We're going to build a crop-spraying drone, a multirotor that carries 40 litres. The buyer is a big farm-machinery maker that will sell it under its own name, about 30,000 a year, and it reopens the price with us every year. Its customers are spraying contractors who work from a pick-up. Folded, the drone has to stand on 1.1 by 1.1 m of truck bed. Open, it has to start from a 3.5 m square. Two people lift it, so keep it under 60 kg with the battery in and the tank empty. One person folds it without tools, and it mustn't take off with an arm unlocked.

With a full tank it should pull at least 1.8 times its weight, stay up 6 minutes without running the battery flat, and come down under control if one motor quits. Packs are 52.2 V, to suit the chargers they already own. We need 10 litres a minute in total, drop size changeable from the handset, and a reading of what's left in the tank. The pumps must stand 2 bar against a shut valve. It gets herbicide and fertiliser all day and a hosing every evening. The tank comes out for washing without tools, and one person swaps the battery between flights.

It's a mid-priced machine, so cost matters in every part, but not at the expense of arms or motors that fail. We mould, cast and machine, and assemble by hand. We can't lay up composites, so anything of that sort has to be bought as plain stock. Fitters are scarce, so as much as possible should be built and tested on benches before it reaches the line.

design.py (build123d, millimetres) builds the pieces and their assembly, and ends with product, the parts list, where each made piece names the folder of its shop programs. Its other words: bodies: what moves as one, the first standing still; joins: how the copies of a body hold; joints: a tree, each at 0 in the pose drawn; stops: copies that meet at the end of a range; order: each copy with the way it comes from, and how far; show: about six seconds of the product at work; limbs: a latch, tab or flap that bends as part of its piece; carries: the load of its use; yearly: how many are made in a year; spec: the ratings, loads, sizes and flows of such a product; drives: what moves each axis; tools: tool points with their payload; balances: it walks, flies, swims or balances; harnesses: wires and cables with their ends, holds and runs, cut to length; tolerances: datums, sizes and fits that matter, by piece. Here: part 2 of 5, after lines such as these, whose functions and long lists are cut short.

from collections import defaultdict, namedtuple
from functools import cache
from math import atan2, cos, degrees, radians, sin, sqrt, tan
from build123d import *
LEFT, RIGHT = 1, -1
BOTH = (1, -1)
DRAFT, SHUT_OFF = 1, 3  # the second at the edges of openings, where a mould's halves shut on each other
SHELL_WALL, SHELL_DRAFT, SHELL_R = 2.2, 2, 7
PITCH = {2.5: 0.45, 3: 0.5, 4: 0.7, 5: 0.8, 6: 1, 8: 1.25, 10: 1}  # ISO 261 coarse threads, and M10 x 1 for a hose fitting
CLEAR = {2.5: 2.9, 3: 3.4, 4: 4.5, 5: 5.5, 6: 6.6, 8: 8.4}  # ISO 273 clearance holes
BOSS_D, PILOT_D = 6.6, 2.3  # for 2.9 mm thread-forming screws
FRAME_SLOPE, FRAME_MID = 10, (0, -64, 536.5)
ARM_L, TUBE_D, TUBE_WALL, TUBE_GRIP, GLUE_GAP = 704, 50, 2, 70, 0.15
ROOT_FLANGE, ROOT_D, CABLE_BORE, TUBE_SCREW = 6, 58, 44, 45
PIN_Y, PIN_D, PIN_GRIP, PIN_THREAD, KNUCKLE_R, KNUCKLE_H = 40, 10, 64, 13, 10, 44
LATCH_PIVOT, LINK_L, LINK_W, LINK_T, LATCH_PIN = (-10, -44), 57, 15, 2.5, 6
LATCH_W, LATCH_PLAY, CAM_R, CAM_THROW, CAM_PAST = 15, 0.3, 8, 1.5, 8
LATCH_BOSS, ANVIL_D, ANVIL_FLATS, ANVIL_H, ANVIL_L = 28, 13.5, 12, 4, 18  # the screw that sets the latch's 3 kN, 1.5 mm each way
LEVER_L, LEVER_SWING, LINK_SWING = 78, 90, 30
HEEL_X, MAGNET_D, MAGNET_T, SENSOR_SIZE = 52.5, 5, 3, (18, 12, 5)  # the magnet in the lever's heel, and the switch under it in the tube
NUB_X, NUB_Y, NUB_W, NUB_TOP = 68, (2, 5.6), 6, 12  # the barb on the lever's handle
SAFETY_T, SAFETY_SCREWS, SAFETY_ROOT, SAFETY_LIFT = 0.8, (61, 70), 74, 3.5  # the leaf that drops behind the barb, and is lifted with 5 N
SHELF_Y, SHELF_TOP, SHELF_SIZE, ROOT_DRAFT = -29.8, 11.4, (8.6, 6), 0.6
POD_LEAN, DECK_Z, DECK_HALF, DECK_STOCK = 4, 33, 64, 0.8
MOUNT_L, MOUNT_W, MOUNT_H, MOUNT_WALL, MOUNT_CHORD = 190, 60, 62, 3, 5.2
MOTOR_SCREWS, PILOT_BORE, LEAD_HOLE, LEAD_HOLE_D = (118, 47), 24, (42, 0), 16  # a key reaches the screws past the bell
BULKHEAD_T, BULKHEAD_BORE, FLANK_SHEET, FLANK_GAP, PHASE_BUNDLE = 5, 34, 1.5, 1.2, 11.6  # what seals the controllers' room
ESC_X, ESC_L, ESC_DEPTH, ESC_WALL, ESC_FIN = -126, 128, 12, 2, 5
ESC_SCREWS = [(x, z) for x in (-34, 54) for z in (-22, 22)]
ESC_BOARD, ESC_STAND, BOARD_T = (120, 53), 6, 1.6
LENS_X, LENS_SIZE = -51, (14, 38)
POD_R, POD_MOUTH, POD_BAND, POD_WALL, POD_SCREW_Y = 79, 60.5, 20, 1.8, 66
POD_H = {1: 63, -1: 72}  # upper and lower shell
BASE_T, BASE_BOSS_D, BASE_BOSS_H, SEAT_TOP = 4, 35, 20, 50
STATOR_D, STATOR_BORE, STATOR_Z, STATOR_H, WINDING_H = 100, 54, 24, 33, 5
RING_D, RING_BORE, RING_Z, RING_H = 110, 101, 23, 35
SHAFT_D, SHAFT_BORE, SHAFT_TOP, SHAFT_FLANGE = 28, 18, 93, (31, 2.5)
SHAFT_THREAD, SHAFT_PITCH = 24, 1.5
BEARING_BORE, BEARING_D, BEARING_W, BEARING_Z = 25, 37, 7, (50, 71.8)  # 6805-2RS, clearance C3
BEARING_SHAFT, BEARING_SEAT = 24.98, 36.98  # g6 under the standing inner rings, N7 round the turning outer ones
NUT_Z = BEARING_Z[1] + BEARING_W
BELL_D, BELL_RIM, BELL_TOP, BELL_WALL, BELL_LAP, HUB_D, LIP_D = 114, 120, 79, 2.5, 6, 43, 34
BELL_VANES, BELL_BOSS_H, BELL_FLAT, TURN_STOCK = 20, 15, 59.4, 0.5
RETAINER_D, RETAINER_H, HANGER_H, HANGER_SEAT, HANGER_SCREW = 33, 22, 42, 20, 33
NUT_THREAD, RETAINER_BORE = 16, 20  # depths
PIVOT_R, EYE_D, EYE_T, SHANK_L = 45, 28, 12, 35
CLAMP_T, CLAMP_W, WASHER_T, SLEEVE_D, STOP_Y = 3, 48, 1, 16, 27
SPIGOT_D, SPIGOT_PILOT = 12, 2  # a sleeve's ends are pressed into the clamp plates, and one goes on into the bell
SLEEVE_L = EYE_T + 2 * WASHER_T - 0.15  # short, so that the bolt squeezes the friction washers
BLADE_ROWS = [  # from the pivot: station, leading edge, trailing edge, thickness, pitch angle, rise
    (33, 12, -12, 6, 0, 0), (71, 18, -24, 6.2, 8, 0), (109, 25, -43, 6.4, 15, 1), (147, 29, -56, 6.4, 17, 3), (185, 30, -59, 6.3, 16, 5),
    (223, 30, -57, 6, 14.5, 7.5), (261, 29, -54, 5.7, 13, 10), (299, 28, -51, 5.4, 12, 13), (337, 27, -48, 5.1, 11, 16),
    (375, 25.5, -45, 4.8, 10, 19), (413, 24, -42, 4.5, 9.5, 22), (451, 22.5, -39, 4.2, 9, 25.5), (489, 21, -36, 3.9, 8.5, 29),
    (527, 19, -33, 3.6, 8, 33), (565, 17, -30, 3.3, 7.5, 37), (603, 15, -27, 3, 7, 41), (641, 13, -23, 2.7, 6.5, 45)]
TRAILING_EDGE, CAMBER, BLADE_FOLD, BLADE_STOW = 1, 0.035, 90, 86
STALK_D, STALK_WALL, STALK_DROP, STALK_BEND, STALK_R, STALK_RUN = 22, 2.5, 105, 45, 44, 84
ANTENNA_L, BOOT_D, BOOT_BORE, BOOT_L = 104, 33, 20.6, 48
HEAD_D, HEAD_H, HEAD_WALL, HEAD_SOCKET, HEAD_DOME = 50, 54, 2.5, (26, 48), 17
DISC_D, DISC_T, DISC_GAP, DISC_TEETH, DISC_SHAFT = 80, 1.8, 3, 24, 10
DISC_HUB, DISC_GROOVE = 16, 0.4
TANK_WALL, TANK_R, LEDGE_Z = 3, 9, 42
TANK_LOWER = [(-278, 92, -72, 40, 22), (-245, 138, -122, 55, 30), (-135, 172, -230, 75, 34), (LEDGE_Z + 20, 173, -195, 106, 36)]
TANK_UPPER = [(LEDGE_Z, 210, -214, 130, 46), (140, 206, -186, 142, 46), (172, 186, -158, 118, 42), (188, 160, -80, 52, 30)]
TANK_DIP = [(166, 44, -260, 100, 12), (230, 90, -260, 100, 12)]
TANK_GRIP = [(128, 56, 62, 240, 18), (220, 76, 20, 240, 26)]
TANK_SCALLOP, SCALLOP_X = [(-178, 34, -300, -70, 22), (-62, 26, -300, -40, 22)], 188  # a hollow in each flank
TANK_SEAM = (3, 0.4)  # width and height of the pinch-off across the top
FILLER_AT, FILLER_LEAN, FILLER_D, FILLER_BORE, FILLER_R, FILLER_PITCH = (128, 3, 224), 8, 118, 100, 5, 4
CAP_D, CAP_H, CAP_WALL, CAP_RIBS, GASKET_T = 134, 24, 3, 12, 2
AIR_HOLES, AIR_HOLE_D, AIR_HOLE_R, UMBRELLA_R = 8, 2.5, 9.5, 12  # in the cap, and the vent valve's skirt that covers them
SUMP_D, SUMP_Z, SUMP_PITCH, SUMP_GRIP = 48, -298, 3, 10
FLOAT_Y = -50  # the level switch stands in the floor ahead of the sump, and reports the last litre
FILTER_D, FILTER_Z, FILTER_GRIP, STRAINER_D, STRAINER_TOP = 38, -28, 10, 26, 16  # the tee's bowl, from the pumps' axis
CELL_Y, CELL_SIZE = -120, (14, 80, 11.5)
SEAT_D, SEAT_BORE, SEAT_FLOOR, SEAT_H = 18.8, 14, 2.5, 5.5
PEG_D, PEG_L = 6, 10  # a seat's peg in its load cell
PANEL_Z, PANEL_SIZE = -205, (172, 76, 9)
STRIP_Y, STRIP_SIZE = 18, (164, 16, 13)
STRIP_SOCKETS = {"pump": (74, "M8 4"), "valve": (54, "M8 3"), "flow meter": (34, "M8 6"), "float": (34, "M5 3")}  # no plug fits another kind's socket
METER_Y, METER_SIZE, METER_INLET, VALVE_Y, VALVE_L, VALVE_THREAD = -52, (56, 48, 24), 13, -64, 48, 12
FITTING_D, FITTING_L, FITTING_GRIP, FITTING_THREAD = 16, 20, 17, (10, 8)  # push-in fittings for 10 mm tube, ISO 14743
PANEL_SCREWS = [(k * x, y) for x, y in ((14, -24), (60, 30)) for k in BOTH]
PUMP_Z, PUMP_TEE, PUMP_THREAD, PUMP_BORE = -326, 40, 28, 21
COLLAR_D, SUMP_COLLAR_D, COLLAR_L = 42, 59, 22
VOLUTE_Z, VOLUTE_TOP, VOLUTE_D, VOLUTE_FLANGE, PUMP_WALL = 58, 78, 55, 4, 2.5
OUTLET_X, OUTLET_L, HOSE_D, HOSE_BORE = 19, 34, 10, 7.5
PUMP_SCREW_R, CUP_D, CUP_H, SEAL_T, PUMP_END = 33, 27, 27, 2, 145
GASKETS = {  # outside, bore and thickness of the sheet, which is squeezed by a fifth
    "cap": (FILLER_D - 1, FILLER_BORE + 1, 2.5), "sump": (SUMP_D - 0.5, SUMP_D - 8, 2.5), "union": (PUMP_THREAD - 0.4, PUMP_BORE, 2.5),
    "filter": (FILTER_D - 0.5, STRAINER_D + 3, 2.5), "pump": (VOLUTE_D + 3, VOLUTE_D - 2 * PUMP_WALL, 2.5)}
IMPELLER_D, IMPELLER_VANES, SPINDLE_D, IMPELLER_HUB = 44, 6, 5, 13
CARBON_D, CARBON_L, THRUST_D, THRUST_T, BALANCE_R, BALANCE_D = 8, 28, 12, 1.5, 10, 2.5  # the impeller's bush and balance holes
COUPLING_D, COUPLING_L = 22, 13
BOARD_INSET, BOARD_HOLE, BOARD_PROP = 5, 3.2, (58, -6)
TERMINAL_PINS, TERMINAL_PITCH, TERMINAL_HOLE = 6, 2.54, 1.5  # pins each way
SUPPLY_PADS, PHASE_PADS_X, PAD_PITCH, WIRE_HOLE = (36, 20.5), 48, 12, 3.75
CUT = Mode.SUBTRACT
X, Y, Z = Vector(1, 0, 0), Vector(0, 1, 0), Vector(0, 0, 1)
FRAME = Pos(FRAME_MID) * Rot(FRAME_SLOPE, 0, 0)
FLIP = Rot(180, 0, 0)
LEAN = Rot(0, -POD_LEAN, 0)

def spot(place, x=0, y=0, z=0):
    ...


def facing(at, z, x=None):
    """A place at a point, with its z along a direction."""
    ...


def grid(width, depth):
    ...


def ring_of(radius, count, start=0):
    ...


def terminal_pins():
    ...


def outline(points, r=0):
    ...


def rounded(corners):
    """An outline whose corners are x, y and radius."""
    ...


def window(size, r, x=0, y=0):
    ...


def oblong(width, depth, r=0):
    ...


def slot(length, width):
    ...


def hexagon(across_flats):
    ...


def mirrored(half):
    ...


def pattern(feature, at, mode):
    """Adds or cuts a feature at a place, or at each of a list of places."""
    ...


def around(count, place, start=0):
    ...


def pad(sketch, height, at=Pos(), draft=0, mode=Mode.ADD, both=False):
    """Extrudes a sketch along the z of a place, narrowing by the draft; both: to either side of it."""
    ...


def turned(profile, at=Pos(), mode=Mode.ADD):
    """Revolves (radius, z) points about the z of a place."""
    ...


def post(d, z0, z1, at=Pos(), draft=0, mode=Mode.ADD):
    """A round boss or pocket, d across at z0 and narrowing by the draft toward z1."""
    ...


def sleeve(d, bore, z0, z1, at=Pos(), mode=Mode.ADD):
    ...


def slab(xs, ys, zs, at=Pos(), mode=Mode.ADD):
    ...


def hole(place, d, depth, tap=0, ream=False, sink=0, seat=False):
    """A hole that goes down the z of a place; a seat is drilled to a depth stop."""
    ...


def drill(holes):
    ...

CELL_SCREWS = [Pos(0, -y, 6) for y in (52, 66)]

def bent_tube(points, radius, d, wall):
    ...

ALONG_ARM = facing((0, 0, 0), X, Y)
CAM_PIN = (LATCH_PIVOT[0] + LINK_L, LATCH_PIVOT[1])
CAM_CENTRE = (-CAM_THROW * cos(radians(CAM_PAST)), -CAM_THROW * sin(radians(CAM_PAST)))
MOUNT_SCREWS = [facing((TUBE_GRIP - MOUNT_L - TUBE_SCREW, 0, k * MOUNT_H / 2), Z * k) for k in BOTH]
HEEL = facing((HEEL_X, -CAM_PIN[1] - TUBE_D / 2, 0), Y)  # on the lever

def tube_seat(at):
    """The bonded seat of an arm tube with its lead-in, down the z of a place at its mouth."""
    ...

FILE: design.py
PIN_PROFILE = [(0, 4), (7.5, 4), (8, 3.5), (8, 0), (PIN_D / 2 - 0.02, 0), (PIN_D / 2 - 0.02, 3 - PIN_GRIP), (3.6, 1.5 - PIN_GRIP),
               (3.6, -PIN_GRIP), (4, -PIN_GRIP), (4, 0.8 - PIN_GRIP - PIN_THREAD), (3.2, -PIN_GRIP - PIN_THREAD), (0, -PIN_GRIP - PIN_THREAD)]


def make_hinge_pin():
    with BuildPart() as part:
        turned(PIN_PROFILE)
    return part.part


def make_latch_link():
    with BuildPart() as part:
        pad(slot(LINK_L, LINK_W), LINK_T, Pos(LINK_L / 2, 0))
        post(LATCH_PIN + 0.1, 0, LINK_T, [Pos(), Pos(LINK_L, 0)], mode=CUT)
    return part.part


ANVIL_PROFILE = [(0, ANVIL_H), (ANVIL_D / 2 - 0.4, ANVIL_H), (ANVIL_D / 2, ANVIL_H - 0.4), (ANVIL_D / 2, 0), (4, 0), (4, 0.8 - ANVIL_L), (3.2, -ANVIL_L), (0, -ANVIL_L)]


def make_latch_screw():
    """The cam bears on its hardened head."""
    with BuildPart() as part:
        turned(ANVIL_PROFILE)
        sleeve(9, 8 - 0.65 * PITCH[8], -PITCH[8], 0, mode=CUT)
        pad(hexagon(ANVIL_FLATS), ANVIL_L, mode=Mode.INTERSECT, both=True)
    return part.part


def lever_casting():
    """An eccentric cam that goes past centre as the handle's heel comes down on the arm tube."""
    heel = HEEL.position.Y
    handle = [(0, -6), (LEVER_L - 22, 3), (LEVER_L, 0), (LEVER_L, 4), (LEVER_L - 18, 8.5), (HEEL_X + 4.5, heel), (HEEL_X - 4.5, heel), (LEVER_L - 36, 12), (0, 6)]
    pocket = [(8, -2), (LEVER_L - 22, 5.8), (LEVER_L - 23, 13), (LEVER_L - 31, 13), (LEVER_L - 35, 9.2), (8, 4.4)]
    barb = [(NUB_Y[0], 1), (NUB_Y[0] + 0.1, NUB_TOP), (NUB_Y[0] + 0.6, NUB_TOP), (NUB_Y[1] - 0.1, NUB_TOP - 2.2), (NUB_Y[1], 1)]
    with BuildPart() as part:
        post(2 * CAM_R, 0, LATCH_W / 2, Pos(CAM_CENTRE))
        pad(outline(handle, 1.5), LATCH_W / 2, draft=DRAFT)
        pad(outline(pocket, 1), LATCH_W / 2, Pos(0, 0, 1.5), mode=CUT)
        pad(outline(barb), NUB_W / 2, Pos(NUB_X, 0) * ALONG_ARM, both=True)
        post(4, 0, LATCH_W / 2 + LINK_T, Pos(LINK_W / 2 + 2, -3.4))  # meets the link when open
        post(LATCH_PIN + 0.2, 0, LATCH_W, mode=CUT)
        mirror(about=Plane.XY)
    return part.part


def lever_holes():
    return [hole(HEEL, MAGNET_D + 0.1, MAGNET_T)]


def make_latch_lever():
    with BuildPart() as part:
        add(lever_casting())
        drill(lever_holes())
    return part.part


def safety_outline():
    """Corners with their radii; y = 0 runs through the screws."""
    tail, nub, edge = SAFETY_SCREWS[0] - 4, CAM_PIN[0] + NUB_X, CAM_PIN[1] + NUB_Y[0] - SHELF_Y - 0.1
    return [(tail, -5.5, 2), (SAFETY_ROOT, -5.5, 5), (nub - 14, edge - 9, 5), (nub + 18, edge - 9, 4), (nub + 18, edge, 4),
            (nub - 11, edge, 5), (SAFETY_ROOT + 3, 3.4, 5), (tail, 3.4, 2)]


def make_safety_catch():
    """The shutting lever's barb lifts it and is caught behind its edge, whatever the cam's preload."""
    with BuildPart() as part:
        pad(rounded(safety_outline()), SAFETY_T)
        post(CLEAR[3], 0, SAFETY_T, [Pos(x, 0) for x in SAFETY_SCREWS], mode=CUT)
    return part.part


# ---------------------------------------------------------------- motor mounts and pods

ACROSS_ARM = facing((0, 0, 0), -Y, X)  # sketch x along the arm, y up
BULKHEAD_X = ESC_X + ESC_L / 2 - 0.5  # under the outer rims of the controllers' housings


def deck_place(up):
    return LEAN * Rot(90 - 90 * up, 0, 0) * Pos(0, 0, DECK_Z)


def esc_place(up):
    """The rim of a controller's housing on the mount's flank, z outward."""
    return facing((ESC_X, up * MOUNT_W / 2, 0), Y * up, X)


def controller_place(up):
    """A controller's board, with its parts toward the middle of the mount."""
    return esc_place(up) * Pos(0, 0, ESC_STAND + BOARD_T) * FLIP


def mount_outline(wall=0):
    deck_z = DECK_Z - wall if wall else DECK_Z + DECK_STOCK
    deck = [spot(LEAN, x, 0, k * (deck_z - (MOUNT_CHORD - wall if wall and x < 0 else 0)))
            for x, k in ((wall - DECK_HALF, -1), (DECK_HALF - wall, -1), (DECK_HALF - wall, 1), (wall - DECK_HALF, 1))]
    bay_end, half = (BULKHEAD_X, MOUNT_H / 2 - MOUNT_CHORD) if wall else (BULKHEAD_X - 7, MOUNT_H / 2)
    return [(wall - MOUNT_L, -half), (bay_end, -half), *[(p.X, p.Z) for p in deck], (bay_end, half), (wall - MOUNT_L, half)]


@cache
def mount_casting():
    """A frame between the two motor decks, with the tube's socket at its inner end."""
    socket_end = TUBE_GRIP + MOUNT_WALL - MOUNT_L
    with BuildSketch() as opening:
        add(outline(mount_outline(MOUNT_WALL + 0.4)))
        for up in BOTH:
            for k in BOTH:
                rib = spot(deck_place(up), k * MOTOR_SCREWS[0] / 2 + 1.5 * (k > 0), 0, -3)
                with Locations(Pos(rib.X, rib.Z) * Rot(0, 0, POD_LEAN)):
                    Rectangle(10 + 3 * (k > 0), 10, mode=CUT)
        with Locations((BULKHEAD_X, 0)):
            Rectangle(BULKHEAD_T, 2 * MOUNT_H, mode=CUT)
    with BuildPart() as half:
        pad(outline(mount_outline(), 3), MOUNT_W / 2, draft=0.6)
        with BuildPart(mode=Mode.PRIVATE) as core:
            pad(opening.sketch, MOUNT_W / 2, Pos(0, 0, -MOUNT_W / 2), DRAFT)
        mirror(core.part, about=Plane.XY, mode=CUT)
        slab((1 - MOUNT_L, socket_end - 1), (1 - MOUNT_H / 2, MOUNT_H / 2 - 1), (0, 12))
        for x, z in ESC_SCREWS:
            post(8.4, 0, MOUNT_W / 2 + ESC_STAND, Pos(ESC_X + x, z), DRAFT)
            pad(oblong(8, 6), MOUNT_W / 2 - 0.2, Pos(ESC_X + x, z * 1.13), DRAFT)
        mirror(about=Plane.XY)
    with BuildPart() as part:
        add(ACROSS_ARM * half.part)
        post(TUBE_D + 7, 1 - MOUNT_L, socket_end, ALONG_ARM)
        post(TUBE_D - 0.2, -MOUNT_L, TUBE_GRIP - MOUNT_L, ALONG_ARM, 0.6, CUT)
        post(CABLE_BORE, TUBE_GRIP - MOUNT_L, socket_end, ALONG_ARM, 3, CUT)
        post(BULKHEAD_BORE, BULKHEAD_X - BULKHEAD_T, BULKHEAD_X + BULKHEAD_T, ALONG_ARM, 3, CUT)
    return part.part


def deck_holes(up):
    deck = deck_place(up)
    return [hole(deck, PILOT_BORE, 6), hole(deck * Pos(LEAD_HOLE), LEAD_HOLE_D, 6), *[hole(deck * Pos(p), 5, 11.5, 10) for p in grid(*MOTOR_SCREWS)]]


def mount_holes():
    return [*[hole(p, 5, 11, 9) for p in MOUNT_SCREWS], *[hole(esc_place(up) * Pos(x, z, ESC_STAND), 3, 10, 8) for up in BOTH for x, z in ESC_SCREWS]]


def make_motor_mount():
    with BuildPart() as part:
        add(mount_casting())
        for up in BOTH:
            slab((-DECK_HALF - 2, DECK_HALF + 5), (-MOUNT_W, MOUNT_W), (0, 5), deck_place(up), CUT)
            drill(deck_holes(up))
        tube_seat(facing((-MOUNT_L, 0, 0), -X))
        drill(mount_holes())
    return part.part


def flank_outline():
    half = MOUNT_H / 2 - 0.5
    deck = [spot(LEAN, x, 0, k * (DECK_Z - 0.3)) for x, k in ((-DECK_HALF, -1), (DECK_HALF - 0.5, -1), (DECK_HALF - 0.5, 1), (-DECK_HALF / 2, 1))]
    return [(round(x, 1), round(z, 1), 3) for x, z in [(-MOUNT_L, -half), (BULKHEAD_X - 7, -half), *[(p.X, p.Z) for p in deck], (-MOUNT_L, half)]]


def flank_window():
    return window((ESC_BOARD[0] + 1, ESC_BOARD[1]), 2, ESC_X)


def make_mount_seal():
    """Stuck on a flank of the mount: it is the controller housing's gasket, and shuts the window under the pod."""
    with BuildPart() as part:
        pad(rounded(flank_outline()), FLANK_SHEET)
        pad(rounded(flank_window()), FLANK_SHEET, mode=CUT)
    return part.part


def make_lead_grommet():
    """Seals a motor's three leads in the deck."""
    r, bore = LEAD_HOLE_D / 2, PHASE_BUNDLE / 2
    with BuildPart() as part:
        turned([(bore, 0), (bore + 0.1, 1.5), (r + 0.9, 1.5), (r + 1, 0), (r + 0.3, 0), (r + 0.2, -4), (bore + 0.1, -4)])
    return part.part


def make_controller_housing():
    with BuildPart() as part:
        pad(oblong(ESC_L, MOUNT_H - 1, 5), ESC_DEPTH, draft=3)
        fillet(part.edges().group_by(Axis.Z)[-1], 2)
        pad(oblong(ESC_L - 2 * ESC_WALL, MOUNT_H - 1 - 2 * ESC_WALL, 3), ESC_DEPTH - ESC_WALL, draft=3, mode=CUT)
        pad(oblong(72, 2.4, 1), ESC_FIN, [Pos(10, 7.5 * k, ESC_DEPTH) for k in range(-3, 4)], 4)
        for at in ESC_SCREWS:
            post(7.5, ESC_DEPTH - ESC_WALL, ESC_STAND + BOARD_T, Pos(at), 5)
            post(CLEAR[3], 0, ESC_DEPTH, Pos(at), mode=CUT)
        pad(oblong(*LENS_SIZE, 3), ESC_DEPTH, Pos(LENS_X, 0), mode=CUT)
        split(bisect_by=Plane.XY.offset(FLANK_GAP))
    return part.part


def make_lens():
    width, height = LENS_SIZE
    with BuildPart() as part:
        pad(oblong(width + 4, height + 4, 5), 6, draft=5)
        fillet(part.edges().group_by(Axis.Z)[-1], 2)
        pad(oblong(width - 0.2, height - 0.2, 3), ESC_WALL, FLIP, DRAFT)
        pad(oblong(width - 3, height - 3, 2), ESC_WALL + 4, Pos(0, 0, -ESC_WALL), 2, CUT)
    return part.part


def bare_board(size, holes, wire_holes=(), terminals=()):
    with BuildPart() as part:
        pad(oblong(*size, 2), BOARD_T)
        post(BOARD_HOLE, 0, BOARD_T, [Pos(at) for at in holes], mode=CUT)
        for at in wire_holes:
            post(WIRE_HOLE, 0, BOARD_T, Pos(at), mode=CUT)
        for at, _ in terminals:
            post(TERMINAL_HOLE, 0, BOARD_T, [Pos(at) * Pos(pin) for pin in terminal_pins()], mode=CUT)
    return part.part


def make_controller_board():
    supply = [(SUPPLY_PADS[0] + k * PAD_PITCH / 2, SUPPLY_PADS[1]) for k in BOTH]
    return bare_board(ESC_BOARD, ESC_SCREWS, supply + [(PHASE_PADS_X, k * PAD_PITCH) for k in (-1, 0, 1)])


def make_thermal_pad():
    with BuildPart() as part:
        slab((-27, 13), (-22, 22), (0, 3))  # squeezed by a fifth
    return part.part


def pod_body(up, inset=0):
    height = POD_H[up]
    with BuildPart() as part:
        with BuildSketch(Plane.XZ):
            with BuildLine():
                band, mouth = (POD_R - 1 - inset, POD_BAND), (POD_MOUTH + (POD_WALL - inset) * 1.25, height)
                Polyline(mouth, (0, height), (0, 0), (POD_R - inset, 0), (POD_R - inset, 2), band)
                TangentArc(band, mouth, tangent=(-0.1, 1))
            make_face()
        revolve(axis=Axis.Z)
    return part.part


def pod_notch(up):
    """The opening through which the mount and the controllers enter the pod."""
    with BuildPart() as part:
        pad(oblong(64, MOUNT_W + 2 * ESC_DEPTH + 5.4, 3), MOUNT_H / 2 + 5 + 4 * up, Pos(-POD_R - 6, 0, -1), SHUT_OFF)
    return part.part


def pod_wells(up, wall):
    """The two screw recesses, grown by a wall, which passes over the bell's rim."""
    with BuildPart() as part:
        pad(slot(14, 7.6 + 1.8 * wall), POD_H[up] - DECK_Z - BASE_T - 2 + wall, around(2, Pos(POD_SCREW_Y + 7, 0, POD_H[up]) * FLIP, 90), DRAFT)
    return part.part


def pod_shell(up):
    with BuildPart() as part:
        add(pod_body(up))
        add(pod_body(up, POD_WALL), mode=CUT)
        add(pod_wells(up, 2) & pod_body(up, POD_WALL / 2))
        add(pod_wells(up, 0), mode=CUT)
        post(CLEAR[3], DECK_Z, DECK_Z + BASE_T + 3, around(2, Pos(0, POD_SCREW_Y)), mode=CUT)
        add(pod_notch(up), mode=CUT)
    return part.part


def make_upper_pod_shell():
    return pod_shell(1)


def make_lower_pod_shell():
    return pod_shell(-1)


# ---------------------------------------------------------------- motors and rotors

@cache
def base_casting():
    seat, bore = STATOR_BORE / 2 + TURN_STOCK, SHAFT_D / 2 - TURN_STOCK
    legs = [Vector(at) for at in grid(*MOTOR_SCREWS)[:2]]
    with BuildPart() as part:
        pad(oblong(100, 4), 17, [facing((0, 0, 0), Z, reach) for reach in legs], 2)
        turned([(seat, 1), (49, 1), (48.8, BASE_T + 1), (seat, 16)], mode=Mode.INTERSECT)  # a gusset on each leg
        for reach in legs:
            pad(slot(2 * reach.length, 12), BASE_T, facing((0, 0, 0), Z, reach), 3)
        pad(oblong(9, 2 * POD_SCREW_Y + 8, 1), BASE_T, draft=DRAFT)
        turned([(0, 0), (seat + 2, 0), (seat + 1.5, STATOR_Z + 0.3), (seat + 0.3, STATOR_Z + 0.3), (seat, SEAT_TOP), (seat - 2.3, SEAT_TOP),
                (seat - 2.9, BASE_T), (BASE_BOSS_D / 2 + 0.5, BASE_T), (BASE_BOSS_D / 2, BASE_BOSS_H), (0, BASE_BOSS_H)])
        post(2 * bore, 0, BASE_BOSS_H, draft=1.5, mode=CUT)
        for at in grid(*MOTOR_SCREWS):
            post(CLEAR[5], 0, BASE_T, Pos(at), -2, CUT)
    return part.part


def base_holes():
    return [hole(Pos(0, k * POD_SCREW_Y, BASE_T), 3, 8, 6) for k in BOTH]


def make_motor_base():
    with BuildPart() as part:
        add(base_casting())
        sleeve(STATOR_BORE + 10, STATOR_BORE - 0.06, STATOR_Z, SEAT_TOP, mode=CUT)
        post(SHAFT_D, 0, BASE_BOSS_H, mode=CUT)
        post(SHAFT_FLANGE[0] + 0.4, 0, SHAFT_FLANGE[1], mode=CUT)
        drill(base_holes())
    return part.part


SHAFT_PROFILE = [  # from the threaded end down to the flange
    (SHAFT_THREAD / 2 - 1, SHAFT_TOP), (SHAFT_THREAD / 2, SHAFT_TOP - 1), (SHAFT_THREAD / 2, NUT_Z - 0.3), (BEARING_SHAFT / 2, NUT_Z - 0.8),
    (BEARING_SHAFT / 2, BEARING_Z[0]), (SHAFT_D / 2 - 0.3, BEARING_Z[0]), (SHAFT_D / 2 - 0.3, BASE_BOSS_H + 1), ((SHAFT_D + 0.05) / 2, BASE_BOSS_H),
    ((SHAFT_D + 0.05) / 2, SHAFT_FLANGE[1]), (SHAFT_FLANGE[0] / 2, SHAFT_FLANGE[1])]
PILOT_PROFILE = [(PILOT_BORE / 2 - 0.55, -3), (PILOT_BORE / 2 - 0.05, -2.5), (PILOT_BORE / 2 - 0.05, 0), (SHAFT_FLANGE[0] / 2, 0)]
SHAFT_MOUTHS = [[(SHAFT_BORE / 2 + 0.8, z), (SHAFT_BORE / 2, z + k)] for z, k in ((SHAFT_TOP, -1), (PILOT_PROFILE[0][1], 1))]  # chamfered for the hose


def make_motor_shaft():
    """Fixed and hollow: the hose or the antenna's cable passes through the lower rotor."""
    with BuildPart() as part:
        turned([*reversed(SHAFT_MOUTHS[0]), *SHAFT_PROFILE, *reversed(PILOT_PROFILE), *SHAFT_MOUTHS[1]])
    return part.part


def make_stator():
    top = STATOR_Z + STATOR_H
    with BuildPart() as part:
        sleeve(STATOR_D, STATOR_BORE, STATOR_Z, top)
        with BuildSketch(Plane.XY.offset(STATOR_Z - WINDING_H)):
            with PolarLocations(40, 24):
                Rectangle(16, 7)
        extrude(amount=STATOR_H + 2 * WINDING_H)
    return part.part


def make_magnet_ring():
    with BuildPart() as part:
        sleeve(RING_D, RING_BORE, RING_Z, RING_Z + RING_H)
    return part.part


@cache
def bell_casting():
    under, skirt, hub_end = BELL_TOP - BELL_WALL, RING_Z + RING_H - BELL_LAP, BEARING_Z[0] - 2.5
    bore = BEARING_D / 2 - TURN_STOCK
    with BuildPart() as part:
        turned([(bore, BELL_TOP), (BELL_RIM / 2 - 0.3, BELL_TOP), (BELL_RIM / 2, under), (BELL_D / 2 + 0.4, under), (BELL_D / 2, skirt),
                (RING_D / 2 - 1, skirt), (RING_D / 2 - 1.5, under), (HUB_D / 2 + 0.6, under), (HUB_D / 2, hub_end), (LIP_D / 2 - 0.1, hub_end),
                (LIP_D / 2, BEARING_Z[0] + 0.3), (bore - 0.5, BEARING_Z[0] + 0.3)])
        slab((-BELL_FLAT, BELL_FLAT), (-BELL_RIM, BELL_RIM), (0, BELL_TOP), mode=Mode.INTERSECT)
        pad(oblong(4, 2.4), 7, around(BELL_VANES, Pos(BELL_RIM / 2 - 2.4, 0, under) * FLIP, 180 / BELL_VANES), 3)
        for k in BOTH:
            post(13, under, BELL_TOP - BELL_BOSS_H, Pos(k * PIVOT_R, 0), 2)
            post(SPIGOT_D + 4.6, under, under - 3, Pos(k * PIVOT_R, 0), 30)
            pad(oblong(35, 3.4), 8, Pos(k * 38, 0, under) * FLIP, 2)
            post(6, BELL_TOP, BELL_TOP - BELL_BOSS_H, Pos(k * PIVOT_R, 0), 2, CUT)
            pad(oblong(2 * PIVOT_R - EYE_D + 0.6, 4, 1), 13, Pos(0, k * STOP_Y, BELL_TOP), 2)  # stops the folded blades
        post(16, BELL_TOP, under, [p for angle in (62, 90, 118) for p in around(2, Pos(44, 0), angle)], 5, CUT)
    return part.part


def bell_holes():
    pivots = [Pos(k * PIVOT_R, 0, BELL_TOP) for k in BOTH]
    return [*[hole(p, SPIGOT_D + 0.1, SPIGOT_PILOT + 0.1, seat=True) for p in pivots], *[hole(p, 8, BELL_BOSS_H + 5, BELL_BOSS_H + 3) for p in pivots]]


def make_motor_bell():
    with BuildPart() as part:
        add(bell_casting())
        turned([(0, BELL_TOP), (BEARING_SEAT / 2 + 0.4, BELL_TOP), (BEARING_SEAT / 2, BELL_TOP - 0.4), (BEARING_SEAT / 2, BEARING_Z[0]), (0, BEARING_Z[0])], mode=CUT)
        sleeve(RING_D + 0.06, RING_BORE, RING_Z, RING_Z + RING_H, mode=CUT)
        drill(bell_holes())
    return part.part


SPACER_L = BEARING_Z[1] - BEARING_Z[0] - BEARING_W


def make_bearing_spacer():
    """The retainer clamps the inner rings through it; the outer rings lie between the bell's lip and the lower clamp plate, with 0.2 to spare."""
    return plain_ring(SHAFT_D, BEARING_BORE + 0.1, SPACER_L)


def retainer_profile(height):
    """Its nose bears on the upper bearing's inner ring only."""
    return [(SHAFT_D / 2, 0), (SHAFT_D / 2, 1), (RETAINER_D / 2, 3), (RETAINER_D / 2, height)]


def retainer_holes():
    """Blind, for a hook spanner."""
    return [hole(facing((0, k * RETAINER_D / 2, RETAINER_H - 4), Y * k), 3, 2.5) for k in BOTH]


def make_retainer():
    """A cap nut, which keeps the rain out of the hollow shaft."""
    with BuildPart() as part:
        turned([(0, 0), *retainer_profile(RETAINER_H), (0, RETAINER_H)])
        post(SHAFT_THREAD, 0, NUT_THREAD, mode=CUT)
        post(STALK_D + 0.3, 0, RETAINER_BORE, mode=CUT)
        drill(retainer_holes())
    return part.part


HANGER_SCREWS = around(3, facing((RETAINER_D / 2, 0, HANGER_SCREW), X))


def hanger_holes():
    return [hole(p, 5, 10, 8) for p in HANGER_SCREWS]


def make_hanger_nut():
    with BuildPart() as part:
        turned([(0, 0), *retainer_profile(HANGER_H), (0, HANGER_H)])
        post(SHAFT_THREAD, 0, NUT_THREAD, mode=CUT)
        post(STALK_D + 0.3, 0, HANGER_H, mode=CUT)
        drill(hanger_holes())
    return part.part


CLAMP_OUTLINE = [(PIVOT_R + 14, -11, 10), (PIVOT_R + 14, 11, 10), (0, CLAMP_W / 2 + 0.6, 24), (-PIVOT_R - 14, 11, 10), (-PIVOT_R - 14, -11, 10), (0, -CLAMP_W / 2 - 0.6, 24)]


def clamp_holes():
    return [hole(Pos(k * PIVOT_R, 0, CLAMP_T), SPIGOT_D, CLAMP_T + 2, ream=True) for k in BOTH]


def make_clamp_plate():
    with BuildPart() as part:
        pad(rounded(CLAMP_OUTLINE), CLAMP_T)
        post(LIP_D, 0, CLAMP_T, mode=CUT)
        drill(clamp_holes())
    return part.part


def plain_ring(d, bore, height):
    with BuildPart() as part:
        sleeve(d, bore, 0, height)
    return part.part


def make_blade_washer():
    return plain_ring(EYE_D - 2, SLEEVE_D + 0.2, WASHER_T)


def spigot_profile(shoulder, tip):
    """From a sleeve's tip to its shoulder."""
    r = (SPIGOT_D + 0.04) / 2
    return [(r - 0.3, tip), (r, tip + (0.3 if tip < shoulder else -0.3)), (r, shoulder), (SLEEVE_D / 2, shoulder)]


SLEEVE_BORE, SLEEVE_ENDS = 8.2, (spigot_profile(SLEEVE_L, SLEEVE_L + CLAMP_T - 0.2), spigot_profile(0, -CLAMP_T - SPIGOT_PILOT))


def make_pivot_sleeve():
    top, bottom = SLEEVE_ENDS
    with BuildPart() as part:
        turned([(SLEEVE_BORE / 2, top[0][1]), *top, *reversed(bottom), (SLEEVE_BORE / 2, bottom[0][1])])
    return part.part


def camber_point(row, hand, u, skin=0):
    """A point of a blade's section, u of the chord behind its leading edge; skin: 1 the back, -1 the face."""
    x, lead, trail, thick, pitch, rise = row
    y = lead + (trail - lead) * u
    half = 1.3 * (thick - TRAILING_EDGE / 3) * sqrt(u) * (1 - u) + TRAILING_EDGE / 2 * u
    camber = 4 * CAMBER * (lead - trail) * u * (1 - u) * bool(pitch)
    return Vector(x, hand * y, rise + y * tan(radians(pitch)) + camber + skin * half)


def aerofoil(row, hand):
    steps = [k / 5 for k in range(-5, 6)]
    points = [camber_point(row, hand, s * s, 1 if s > 0 else -1) for s in steps]
    return Face(Wire([Edge.make_spline(points, parameters=[s + 1 for s in steps]), Edge.make_line(points[-1], points[0])]))


def blade(hand):
    """hand 1 turns anticlockwise, seen from above."""
    with BuildPart() as part:
        loft([aerofoil(row, hand) for row in BLADE_ROWS])
        pad(slot(SHANK_L, EYE_D), EYE_T / 2, Pos(SHANK_L / 2, 0), 2, both=True)
        for k in BOTH:
            pocket = outline([(12.5, k * 1.5), (SHANK_L + 12, k * 1.5), (SHANK_L + 9.5, k * 7), (SHANK_L + 3, k * 11.2), (4, k * 11.2)], 1)
            pad(pocket, EYE_T - 4, Pos(0, 0, -EYE_T / 2), 2, CUT)
        post(SLEEVE_D + 0.2, -EYE_T, EYE_T, mode=CUT)
        split(bisect_by=Plane.YZ.offset(0.3 - EYE_D / 2))  # land for the gate
    return part.part


def make_ccw_blade():
    return blade(1)


def make_cw_blade():
    return blade(-1)


def make_radio_antenna():
    plug = HANGER_H - HANGER_SEAT
    with BuildPart() as part:
        turned([(0, 0), (STALK_D / 2, 0), (STALK_D / 2, plug + 4), (9.5, plug + 10), (8, ANTENNA_L), (0, ANTENNA_L)])
        fillet(part.edges().sort_by(Axis.Z)[-1], 6)
    return part.part


# ---------------------------------------------------------------- spray heads

STALK_END = Pos(0, 0, STALK_DROP) * Rot(0, -STALK_BEND, 0) * Pos(0, 0, STALK_RUN)
HEAD_NECK = Rot(0, STALK_BEND, 0)  # z up the stalk
HEAD_INLET = HEAD_NECK * Pos(0, 0, 10)
HEAD_ON_STALK = STALK_END * Pos(0, 0, HEAD_SOCKET[0]) * Rot(0, STALK_BEND, 0) * FLIP
NECK_SCREWS = [HEAD_NECK * facing((0, k * (STALK_D / 2 + HEAD_WALL), HEAD_SOCKET[0] + 12), Y * k) for k in BOTH]
HEAD_SCREWS = [facing((0, k * HEAD_D / 2, 8 - HEAD_H), Y * k) for k in BOTH]
DISC_Z = -HEAD_H - 12  # underside of the upper disc


def stalk_head_holes():
    return [hole(HEAD_ON_STALK * p * Pos(0, 0, -HEAD_WALL), 2.5, 5.5, 4) for p in NECK_SCREWS]


def stalk_points():
    return [Vector(), Vector(0, 0, STALK_DROP), STALK_END.position]


def make_spray_stalk():
    with BuildPart() as part:
        add(bent_tube(stalk_points(), STALK_R, STALK_D, STALK_WALL))
        drill(stalk_head_holes())
    return part.part


def make_stalk_boot():
    ribs = [(BOOT_D / 2 - 2 * (k % 4 > 1), BOOT_L * k / 17) for k in range(18)]
    with BuildPart() as part:
        turned([(BOOT_BORE / 2, 0), *ribs, (BOOT_BORE / 2, BOOT_L)])
    return part.part


def head_body(inset):
    r = HEAD_D / 2 - inset
    with BuildPart() as part:
        turned([(0, -HEAD_H), (r, -HEAD_H), (r, 2 - inset / 2), (r - 11 + inset / 2, HEAD_DOME - 1 - inset), (0, HEAD_DOME - inset)])
        post(STALK_D + 2 * (HEAD_WALL - inset), 0, HEAD_SOCKET[1], HEAD_NECK)
    return part.part


def head_shell(side):
    """Half of the housing that joins the atomiser's motor to the stalk."""
    with BuildPart() as part:
        add(head_body(0))
        add(head_body(HEAD_WALL), mode=CUT)
        post(CLEAR[3], 1, -HEAD_WALL - 1, HEAD_SCREWS, mode=CUT)
        post(CLEAR[2.5], 1, -HEAD_WALL - 1, NECK_SCREWS, mode=CUT)
        split(bisect_by=Plane((0, 0, 0), z_dir=Y * side))
    return part.part


def make_spray_head_shell():
    return head_shell(1)


def make_spray_head_back():
    return head_shell(-1)


def make_atomiser_motor():
    """Sealed, with its driver inside; the liquid passes from the elbow through its middle."""
    seat = HEAD_D / 2 - HEAD_WALL
    with BuildPart() as part:
        turned([(0, -HEAD_H - 4), (HEAD_D / 2 - 2, -HEAD_H - 4), (HEAD_D / 2, -HEAD_H), (seat, -HEAD_H), (seat, 14 - HEAD_H), (seat - 0.5, 16 - HEAD_H),
                (seat - 0.5, -22), (5.5, -22), (5.5, 0), (0, 0)])
        push_in(HEAD_INLET)
        post(5.4, -HEAD_H, 0, mode=CUT)
        post(DISC_SHAFT + 0.1, -HEAD_H - 4, -26, mode=CUT)
        post(15.5, -HEAD_H - 4, DISC_Z + DISC_HUB + 1, mode=CUT)
        for at in HEAD_SCREWS:
            post(3, 0, -10, at, mode=CUT)
    return part.part


def flatted(d):
    with BuildSketch() as sketch:
        Circle(d / 2)
        with Locations((d / 2, 0)):
            Rectangle(1.6, d, mode=CUT)
    return sketch.sketch


def make_atomiser_rotor():
    with BuildPart() as part:
        sleeve(DISC_SHAFT, 5, DISC_Z + DISC_HUB, -26)
        sleeve(8, 5, DISC_Z, DISC_Z + DISC_HUB)
    return part.part


def disc_moulding():
    with BuildPart() as part:
        turned([(3, 0), (DISC_D / 2, 0), (DISC_D / 2, DISC_T), (7.8, DISC_T), (7, DISC_T + 0.8), (6.7, DISC_HUB), (3.2, DISC_HUB)])
        sleeve(DISC_D - 7.8, DISC_D - 37, 0, DISC_GROOVE, mode=CUT)  # centres the lower disc's teeth
    return part.part


def disc_holes():
    """The motor turns the way that tightens this thread."""
    return [hole(Pos(0, 0, DISC_HUB), 8, DISC_HUB + 5, DISC_HUB + 3)]


def make_upper_disc():
    with BuildPart() as part:
        add(disc_moulding())
        drill(disc_holes())
    return part.part


def make_lower_disc():
    with BuildPart() as part:
        post(DISC_D - 6, -DISC_GAP, -DISC_GAP - DISC_T)
        pad(oblong(14, 1.3), DISC_GAP + DISC_GROOVE, around(DISC_TEETH, Pos(DISC_D / 2 - 11, 0, -DISC_GAP) * Rot(0, 0, 15)), 2)
    return part.part


# ---------------------------------------------------------------- tank and pumps

FILLER = Pos(FILLER_AT) * Rot(-FRAME_SLOPE, FILLER_LEAN, 0)  # top of the filler neck

def tank_back(x, z):
    """A place on the tank's lower rear face: z outward, y up."""
    (z0, _, _, y0, _), (z1, _, _, y1, _) = TANK_LOWER[1:3]
    return facing((x, y0 + (y1 - y0) * (z - z0) / (z1 - z0), z), (0, z1 - z0, y0 - y1), -X)


PANEL, LEVEL_SWITCH = tank_back(0, PANEL_Z), Pos(0, FLOAT_Y, TANK_LOWER[0][0]) * FLIP
PANEL_FACE = FRAME * PANEL * Pos(0, 0, PANEL_SIZE[2])


def softened(solid, inset, r):
    """A convex, faceted body with its faces moved in by inset, and its edges rounded about the same centres."""
    with BuildPart() as part:
        Box(2000, 2000, 2000)
        for face in solid.faces():
            split(bisect_by=Plane(face.center(), z_dir=face.normal_at()).offset(-r), keep=Keep.BOTTOM)
        offset(amount=r - inset)
    return part.part


def faceted(rows, inset):
    with BuildPart() as part:
        loft([Pos(0, 0, z) * outline(mirrored([(half - c, front), (half, front + c), (half, back - c), (half - c, back)]))
              for z, half, front, back, c in rows], ruled=True)
    return softened(part.part, inset, TANK_R)


def creases(solid, z0, z1):
    """The sharp edges between two heights."""
    normals = defaultdict(list)
    for face in solid.faces():
        for edge in face.edges().filter_by_position(Axis.Z, z0, z1):
            normals[edge].append(face.normal_at(edge @ 0.5))
    return [edge for edge, pair in normals.items() if pair[0].get_angle(pair[-1]) > 5]


@cache
def tank_body(inset):
    with BuildPart() as part:
        add(faceted(TANK_LOWER, inset))
        add(faceted(TANK_UPPER, inset))
        ledge = part.faces().filter_by(Plane.XY).sort_by_distance((TANK_UPPER[0][1] - 20, 0, LEDGE_Z + inset))[0]
        fillet(ledge.inner_wires()[0].edges(), 2 + inset)
        for hollow in (TANK_DIP, TANK_GRIP):
            add(faceted(hollow, -inset), mode=CUT)
            fillet(creases(part.part, LEDGE_Z + 20, TANK_UPPER[-1][0] + 10), 6 - inset)
        pattern(faceted(TANK_SCALLOP, -inset), [Pos(k * SCALLOP_X, 0) for k in BOTH], CUT)
        fillet(creases(part.part, TANK_LOWER[1][0], 0), 6 - inset)
        post(FILLER_D - 2 * inset, -inset, -70, FILLER)
        fillet(part.faces().sort_by_distance(FILLER_AT)[0].edges(), FILLER_R - inset)
        post(SUMP_D - 2 * inset, SUMP_Z, TANK_LOWER[1][0])
        fillet(creases(part.part, SUMP_Z + 1, TANK_UPPER[-1][0] + 10), 1 + inset)
    return part.part


def tank_skin():
    width, height = TANK_SEAM
    with BuildPart() as seam:
        slab((-TANK_UPPER[2][1], FILLER_AT[0] - CAP_D / 2 - 10), (-width / 2, width / 2), (TANK_UPPER[1][0], FILLER_AT[2]))
        add(Pos(0, 0, height) * tank_body(0), mode=Mode.INTERSECT)
    return tank_body(0) + seam.part


def tank_holes():
    return [hole(FILLER, FILLER_BORE, 2 * TANK_WALL), hole(LEVEL_SWITCH, 16, TANK_WALL + 2)]


def make_tank():
    with BuildPart() as part:
        add(tank_skin())
        add(tank_body(TANK_WALL), mode=CUT)
        drill(tank_holes())
    return part.part


def make_tank_cap():
    """z = 0 is the face that presses the gasket."""
    skirt = FILLER_D / 2 + CAP_WALL
    with BuildPart() as part:
        turned([(6, 0), (FILLER_D / 2 - 0.1, 0), (FILLER_D / 2 + 0.1, -CAP_H), (skirt + 0.8, -CAP_H), (skirt, CAP_WALL - 1), (skirt - 1, CAP_WALL),
                (19, CAP_WALL), (18.7, CAP_WALL + 5), (16.7, CAP_WALL + 5), (16.4, CAP_WALL), (6, CAP_WALL)])
        pad(oblong(CAP_D / 2 - skirt + 1, 5, 1), CAP_H + 1, around(CAP_RIBS, Pos((CAP_D / 2 + skirt - 1) / 2, 0, -CAP_H)), 1.5)
        pad(oblong(38, 3, 1), 4, around(4, Pos(37, 0, CAP_WALL)), 3)
        post(AIR_HOLE_D, 0, CAP_WALL, around(AIR_HOLES, Pos(AIR_HOLE_R, 0)), -DRAFT, CUT)
    return part.part


def make_cap_gasket():
    return plain_ring(*GASKETS["cap"])


def make_vent_valve():
    """Its umbrella lies inside the cap: the pumps' suction lifts it off the air holes, and sloshing liquid presses it shut."""
    with BuildPart() as part:
        turned([(0, -3), (6, -2.6), (UMBRELLA_R, -0.6), (UMBRELLA_R, 0), (UMBRELLA_R - 1, 0), (6, -1.2), (6, CAP_WALL), (8, CAP_WALL),
                (5, CAP_WALL + 7), (0, CAP_WALL + 7)])
    return part.part


def tapping_boss(z0, z1, at):
    """For a thread-forming screw that enters at z1."""
    post(BOSS_D, z0, z1, at, DRAFT)
    post(PILOT_D, z1, z0, at, 0.5, CUT)


def tray(size, wall, r, draft=SHELL_DRAFT):
    """A box that is open at z = 0; with a wall, the room inside it."""
    with BuildPart() as part:
        pad(oblong(size[0] - 2 * wall, size[1] - 2 * wall, r - wall), size[2] - wall, draft=draft)
    return part.part


def make_meter_panel():
    with BuildPart() as part:
        add(tray(PANEL_SIZE, 0, 6))
        add(tray(PANEL_SIZE, PUMP_WALL, 6), mode=CUT)
        for at in PANEL_SCREWS:
            post(BOSS_D, PANEL_SIZE[2] - 1, 1, Pos(at), DRAFT)
            post(PILOT_D, PANEL_SIZE[2], 1, Pos(at), 0.5, CUT)
    return part.part


TEE_SEAT = SUMP_Z - GASKET_T - PUMP_Z  # above the pumps' axis
GATE_PAD_D, GATE_PAD_Z = 5, 11  # the tee is gated on a pad at its throat, clear of the collar and its thread


def tee_chambers():
    """The funnel under the tank's neck, and the bowl in whose throat the strainer sits."""
    funnel, throat, bowl = SUMP_D / 2 - TANK_WALL, STRAINER_D / 2, FILTER_D / 2 - 3
    with BuildPart() as upper:
        turned([(0, STRAINER_TOP), (throat - 2, STRAINER_TOP), (throat - 1.9, STRAINER_TOP + 2.5), (funnel - 0.2, STRAINER_TOP + 3), (funnel, TEE_SEAT), (0, TEE_SEAT)])
    with BuildPart() as lower:
        turned([(0, STRAINER_TOP), (throat + 0.05, STRAINER_TOP), (throat + 0.1, STRAINER_TOP - 3), (bowl, STRAINER_TOP - 4.5), (bowl + 0.4, FILTER_Z), (0, FILTER_Z)])
    return upper.part, lower.part


def make_pump_tee():
    with BuildPart() as part:
        post(FILTER_D, FILTER_Z, TEE_SEAT)
        turned([(0, TEE_SEAT), (SUMP_D / 2, TEE_SEAT), (SUMP_D / 2, TEE_SEAT - SUMP_GRIP), (0, TEE_SEAT - SUMP_GRIP - 5)])
        post(PUMP_THREAD, -PUMP_TEE, PUMP_TEE, ALONG_ARM)
        post(GATE_PAD_D, FILTER_D / 2 - 1, SUMP_D / 2, facing((0, 0, GATE_PAD_Z), Y), 5)
        add(tee_chambers(), mode=CUT)
        for k in BOTH:
            post(PUMP_BORE, k * PUMP_TEE, 0, ALONG_ARM, DRAFT, CUT)
    return part.part


def make_strainer():
    """The liquid enters at its top, so the dirt stays in it when it is drawn out."""
    foot = FILTER_Z - GASKET_T
    with BuildPart() as part:
        post(STRAINER_D, foot, STRAINER_TOP)
        post(STRAINER_D - 2, foot + 1, STRAINER_TOP, mode=CUT)
        for angle in (0, 45, 90, 135):
            slab((-20, 20), (-3, 3), (foot + 5, STRAINER_TOP - 5), Rot(0, 0, angle), CUT)  # mesh
    return part.part


def make_filter_cap():
    """z = 0 is the face that presses the gasket. It is the tank's drain as well."""
    r, top = FILTER_D / 2, GASKET_T + FILTER_GRIP
    with BuildPart() as part:
        turned([(0, 0), (r - 0.06, 0), (r + 0.06, top), (r + PUMP_WALL + 0.3, top), (r + PUMP_WALL, 1 - PUMP_WALL), (r + PUMP_WALL - 1, -PUMP_WALL), (0, -PUMP_WALL)])
        pad(oblong(4, 2.6), top, around(8, Pos(r + PUMP_WALL + 1, 0, top) * FLIP), DRAFT)
    return part.part


def make_filter_gasket():
    return plain_ring(*GASKETS["filter"])


def make_sump_gasket():
    return plain_ring(*GASKETS["sump"])


def collar(d, outside):
    """Right-hand thread at one end, left-hand at the other: it draws two necks together in any position, and its taper binds to lock it."""
    with BuildPart() as part:
        post(d + 7, 0, COLLAR_L / 2, draft=DRAFT)
        for k in range(6):
            pad(oblong(outside, 2.6), COLLAR_L / 2 - 1, Rot(0, 0, 30 * k), DRAFT)
        post(d + 0.1, COLLAR_L / 2, 0, draft=0.55, mode=CUT)
        mirror(about=Plane.XY)
    return part.part


def make_pump_collar():
    return collar(PUMP_THREAD, COLLAR_D)


def make_sump_collar():
    return collar(SUMP_D, SUMP_COLLAR_D)


def make_union_gasket():
    return plain_ring(*GASKETS["union"])


OUTLET = facing((OUTLET_X, OUTLET_L, VOLUTE_Z + 8), Y)
PUMP_SCREWS = ring_of(PUMP_SCREW_R, 4)
CUP_Z = VOLUTE_TOP + SEAL_T  # underside of the cup's flange
MOTOR_Z = CUP_Z + PUMP_WALL
IMPELLER_Z = VOLUTE_Z + PUMP_WALL + 1
THRUST_Z = IMPELLER_Z + 8 - THRUST_T  # where the bush's flange runs on the spindle's head
COUPLING_Z = CUP_Z + CUP_H - COUPLING_L - 8.2


def pump_flange():
    with BuildSketch() as sketch:
        add(outline(ring_of(PUMP_SCREW_R + 9, 4), 8))
    return sketch.sketch


def volute_chamber():
    inlet, r = PUMP_TEE + GASKET_T, VOLUTE_D / 2 - PUMP_WALL
    with BuildPart() as part:
        turned([(0, inlet), (PUMP_BORE / 2 - 0.3, inlet), (PUMP_BORE / 2, VOLUTE_Z + PUMP_WALL), (r - 0.3, VOLUTE_Z + PUMP_WALL), (r, VOLUTE_TOP), (0, VOLUTE_TOP)])
    return part.part


def volute_moulding():
    inlet, r, under = PUMP_TEE + GASKET_T, VOLUTE_D / 2, VOLUTE_TOP - VOLUTE_FLANGE
    with BuildPart() as flange:
        pad(pump_flange(), VOLUTE_FLANGE, Pos(0, 0, under))
        pad(outline([(0, under), (50, under + 0.6), (50, VOLUTE_TOP), (-50, VOLUTE_TOP), (-50, under + 0.6)]), 50, ALONG_ARM, mode=Mode.INTERSECT, both=True)
    with BuildPart() as part:
        turned([(0, inlet), (PUMP_THREAD / 2, inlet), (PUMP_THREAD / 2, VOLUTE_Z - 1), (r - 2, VOLUTE_Z), (r, VOLUTE_Z + 2), (r, VOLUTE_TOP), (0, VOLUTE_TOP)])
        add(flange.part)
        post(FITTING_THREAD[0] + 4.4, 0, -OUTLET_L, OUTLET, -0.5)
        add(volute_chamber(), mode=CUT)
        post(HOSE_BORE + 1, 0, -OUTLET_L, OUTLET, 0.5, CUT)
        pad(oblong(PUMP_BORE + 2, 2.2), 14, Pos(0, 0, inlet), DRAFT)
        post(4.4, inlet, THRUST_Z - 2.2, draft=DRAFT)  # keeps the spindle in the cup against the impeller's thrust
    return part.part


def volute_holes():
    d, length = FITTING_THREAD
    return [hole(OUTLET, d, length + 5, length + 2), *[hole(Pos(*at, VOLUTE_TOP), CLEAR[3], VOLUTE_FLANGE + 0.1) for at in PUMP_SCREWS]]


def make_volute():
    with BuildPart() as part:
        add(volute_moulding())
        drill(volute_holes())
    return part.part


def push_in(mouth):
    """A hose fitting's body, down the z of a place; its collet grips the hose until the ring is pressed."""
    r = FITTING_D / 2
    turned([(0, 0), (r, 0), (r, -1.5), (r - 1.5, -1.5), (r - 1.5, -3), (r, -3), (r, -FITTING_L), (0, -FITTING_L)], mouth)
    post(HOSE_D, 0, -FITTING_GRIP, mouth, mode=CUT)


def make_hose_fitting():
    d, length = FITTING_THREAD
    with BuildPart() as part:
        post(d, -length, 0)
        pad(hexagon(FITTING_D + 1), 6)
        push_in(Pos(0, 0, FITTING_L))
        post(6, -length, FITTING_L, mode=CUT)
    return part.part


def make_pump_seal():
    return plain_ring(*GASKETS["pump"])


def make_separating_cup():
    top, r = CUP_Z + CUP_H, CUP_D / 2
    with BuildPart() as part:
        pad(pump_flange(), PUMP_WALL, Pos(0, 0, CUP_Z))
        post(CUP_D, CUP_Z, top, draft=0.6)
        sleeve(VOLUTE_D - 2 * PUMP_WALL - 0.3, VOLUTE_D - 2 * PUMP_WALL - 4, VOLUTE_TOP - 0.9, CUP_Z)
        turned([(0, CUP_Z), (r - 1.5, CUP_Z), (r - 1.8, top - 2), (4.6, top - 2), (4.5, top - 7), (0, top - 7)], mode=CUT)
        post(SPINDLE_D - 0.05, top - 7, top - 1.5, mode=CUT)  # 51 MPa in the boss; a tighter press cracks it
        for at in PUMP_SCREWS:
            post(BOSS_D, VOLUTE_TOP, CUP_Z, Pos(at))  # sets the gasket's squeeze
            post(CLEAR[3], VOLUTE_TOP, MOTOR_Z, Pos(at), mode=CUT)
    return part.part


def make_spindle():
    with BuildPart() as part:
        post(SPINDLE_D, THRUST_Z - 1, CUP_Z + CUP_H - 1.5)
        post(THRUST_D, THRUST_Z - 2, THRUST_Z - 0.1)
    return part.part


def make_impeller_bush():
    with BuildPart() as part:
        sleeve(CARBON_D + 0.06, SPINDLE_D + 0.05, 0, CARBON_L)
        sleeve(THRUST_D, SPINDLE_D + 0.05, 0, THRUST_T)
    return part.part


def impeller_moulding():
    back = IMPELLER_Z + 8
    with BuildPart() as part:
        turned([(0, back), (IMPELLER_D / 2, back), (IMPELLER_D / 2, back + 2), (7.5, back + 2), (7.3, COUPLING_Z), (0, COUPLING_Z)])
        pad(flatted(IMPELLER_HUB + 0.1), COUPLING_L + 1, Pos(0, 0, COUPLING_Z), 0.6)
        pad(oblong(17, 2), 8, around(IMPELLER_VANES, Pos(13.2, 0, back) * FLIP * Rot(0, 0, 42)), DRAFT)
        post(CARBON_D - 1.2, back, COUPLING_Z + COUPLING_L + 1, draft=-0.5, mode=CUT)
        post(BALANCE_D, back, back + 2, around(3, Pos(BALANCE_R, 0)), DRAFT, CUT)
    return part.part


def impeller_holes():
    return [hole(Pos(0, 0, COUPLING_Z + COUPLING_L + 1), CARBON_D, CARBON_L + 6, ream=True)]


def impeller_blank():
    with BuildPart() as part:
        add(impeller_moulding())
        drill(impeller_holes())
    return part.part


def make_impeller():
    """The hub's flat turns the magnet, and its end is heat-staked over it."""
    top = COUPLING_Z + COUPLING_L
    with BuildPart() as part:
        add(impeller_blank())
        split(bisect_by=Plane.XY.offset(top + 0.7), keep=Keep.BOTTOM)
        sleeve(IMPELLER_HUB + 1.4, CARBON_D + 2, top, top + 0.7)
    return part.part


def make_impeller_magnet():
    with BuildPart() as part:
        post(COUPLING_D, 0, COUPLING_L)
        pad(flatted(IMPELLER_HUB), COUPLING_L, draft=0.6, mode=CUT)
    return part.part


def make_pump_motor():
    with BuildPart() as part:
        turned([(0, MOTOR_Z), (26, MOTOR_Z), (26, PUMP_END - 16), (29, PUMP_END - 16), (29, PUMP_END - 4), (25, PUMP_END), (0, PUMP_END)])
        pad(pump_flange(), 3, Pos(0, 0, MOTOR_Z))
        post(42, MOTOR_Z, MOTOR_Z + CUP_H + 3, mode=CUT)
        post(8.1, MOTOR_Z, PUMP_END - 10, mode=CUT)
        for at in PUMP_SCREWS:
            post(CLEAR[3], MOTOR_Z, MOTOR_Z + 3, Pos(at), mode=CUT)
    return part.part


def make_pump_rotor():
    """The motor's shaft with the coupling's outer magnet bell."""
    floor = MOTOR_Z + CUP_H - 1
    with BuildPart() as part:
        turned([(CUP_D / 2 + 0.6, MOTOR_Z + 1), (20, MOTOR_Z + 1), (20, floor + 3), (4, floor + 3), (4, PUMP_END - 10), (0, PUMP_END - 10), (0, floor), (CUP_D / 2 + 0.6, floor)])
    return part.part


def eared_box(size, ears, ear_t, screw, at=Pos()):
    """A bought unit's case on z = 0, with a lug for each of its two screws."""
    pad(oblong(*size[:2], 4), size[2], at, 2)
    a, b = (Vector(e) for e in ears)
    pad(slot((a - b).length, 3 * screw), ear_t, facing((a + b) / 2, Z, a - b))
    for ear in ears:
        post(CLEAR[screw], 0, ear_t, Pos(ear), mode=CUT)


def meter_inlet(k):
    """It points down, like the valves' coils and the strip's sockets, so that all pass the mid beam when the tank is lifted."""
    return facing((k * METER_INLET, METER_Y - METER_SIZE[1] / 2 - FITTING_L / 2, METER_SIZE[2] / 2), -Y)


def make_flow_meter():
    with BuildPart() as part:
        eared_box(METER_SIZE, PANEL_SCREWS[:2], 3, 3, Pos(0, METER_Y))
        for k in BOTH:
            push_in(meter_inlet(k))
            post(18, 0, -4, valve_place(k))
            post(VALVE_THREAD, 0, -VALVE_THREAD, valve_place(k), mode=CUT)
            post(5.5, 0, METER_INLET - METER_SIZE[0] / 2 - 4, valve_place(k), mode=CUT)
            post(6.5, 0, meter_inlet(k).position.Y - VALVE_Y - 4, meter_inlet(k), mode=CUT)
    return part.part


def valve_place(k):
    return facing((k * METER_SIZE[0] / 2, VALVE_Y, METER_SIZE[2] / 2), X * k, -Y)


def make_valve():
    with BuildPart() as part:
        post(VALVE_THREAD, 0.5 - VALVE_THREAD, 0)
        post(20, 0, VALVE_L - FITTING_L)
        push_in(Pos(0, 0, VALVE_L))
        post(19, 0, 36, facing((0, 0, 16), X))
        post(5.5, -VALVE_THREAD, VALVE_L, mode=CUT)
    return part.part


def strip_socket(kind, side):
    return facing((-side * STRIP_SOCKETS[kind][0], STRIP_Y - STRIP_SIZE[1] / 2 - 2, STRIP_SIZE[2] / 2 + 0.5), -Y)


def make_connector_strip():
    with BuildPart() as part:
        eared_box(STRIP_SIZE, PANEL_SCREWS[2:], 3, 3, Pos(0, STRIP_Y))
        post(10, 0, -4, [strip_socket("flow meter", RIGHT), *[strip_socket(kind, side) for kind in ("pump", "valve") for side in BOTH]])
        post(7, 0, -4, strip_socket("float", LEFT))
    return part.part


def make_level_switch():
    with BuildPart() as part:
        turned([(0, 14), (8, 14), (8, 5), (11, 5), (11, 2), (6, 2), (6, -8), (3, -8), (3, -22), (5.5, -22), (5.5, -50), (0, -50)])
    return part.part


def make_switch_grommet():
    with BuildPart() as part:
        turned([(5.65, 2), (11.9, 2), (12, 0), (8.3, 0), (8.25, -3.2), (8.8, -3.8), (7.8, -6), (5.6, -6)])
    return part.part


def make_tank_seat():
    """Welded under the tank's ledge. Its pointed peg finds the load cell's bore, and stays in it when a landing makes the tank hop."""
    rim = SEAT_FLOOR - SEAT_H
    with BuildPart() as part:
        turned([(0, SEAT_FLOOR), (SEAT_D / 2, SEAT_FLOOR), (SEAT_D / 2 - 0.1, rim), (SEAT_BORE / 2 + 0.4, rim), (SEAT_BORE / 2, 0),
                (PEG_D / 2, 0), (PEG_D / 2 - 0.1, 4 - PEG_L), (0.8, -PEG_L), (0, -PEG_L)])
    return part.part


def make_load_cell():
    """A cantilever: its foot is screwed down, and the tank bears on the button at the origin."""
    width, length, height = CELL_SIZE
    with BuildPart() as part:
        pad(outline([(8 - length, 0), (-44, 0), (-44, 1.5), (9, 1.5), (9, height - 4), (-45, height - 4), (-45, 6), (8 - length, 6)]), width / 2, ALONG_ARM, both=True)
        post(12, 4, height)
        drill([hole(Pos(0, 0, height), PEG_D + 1, height, sink=0.8)])
        for at in CELL_SCREWS:
            post(CLEAR[4], 0, -6, at, mode=CUT)
    return part.part
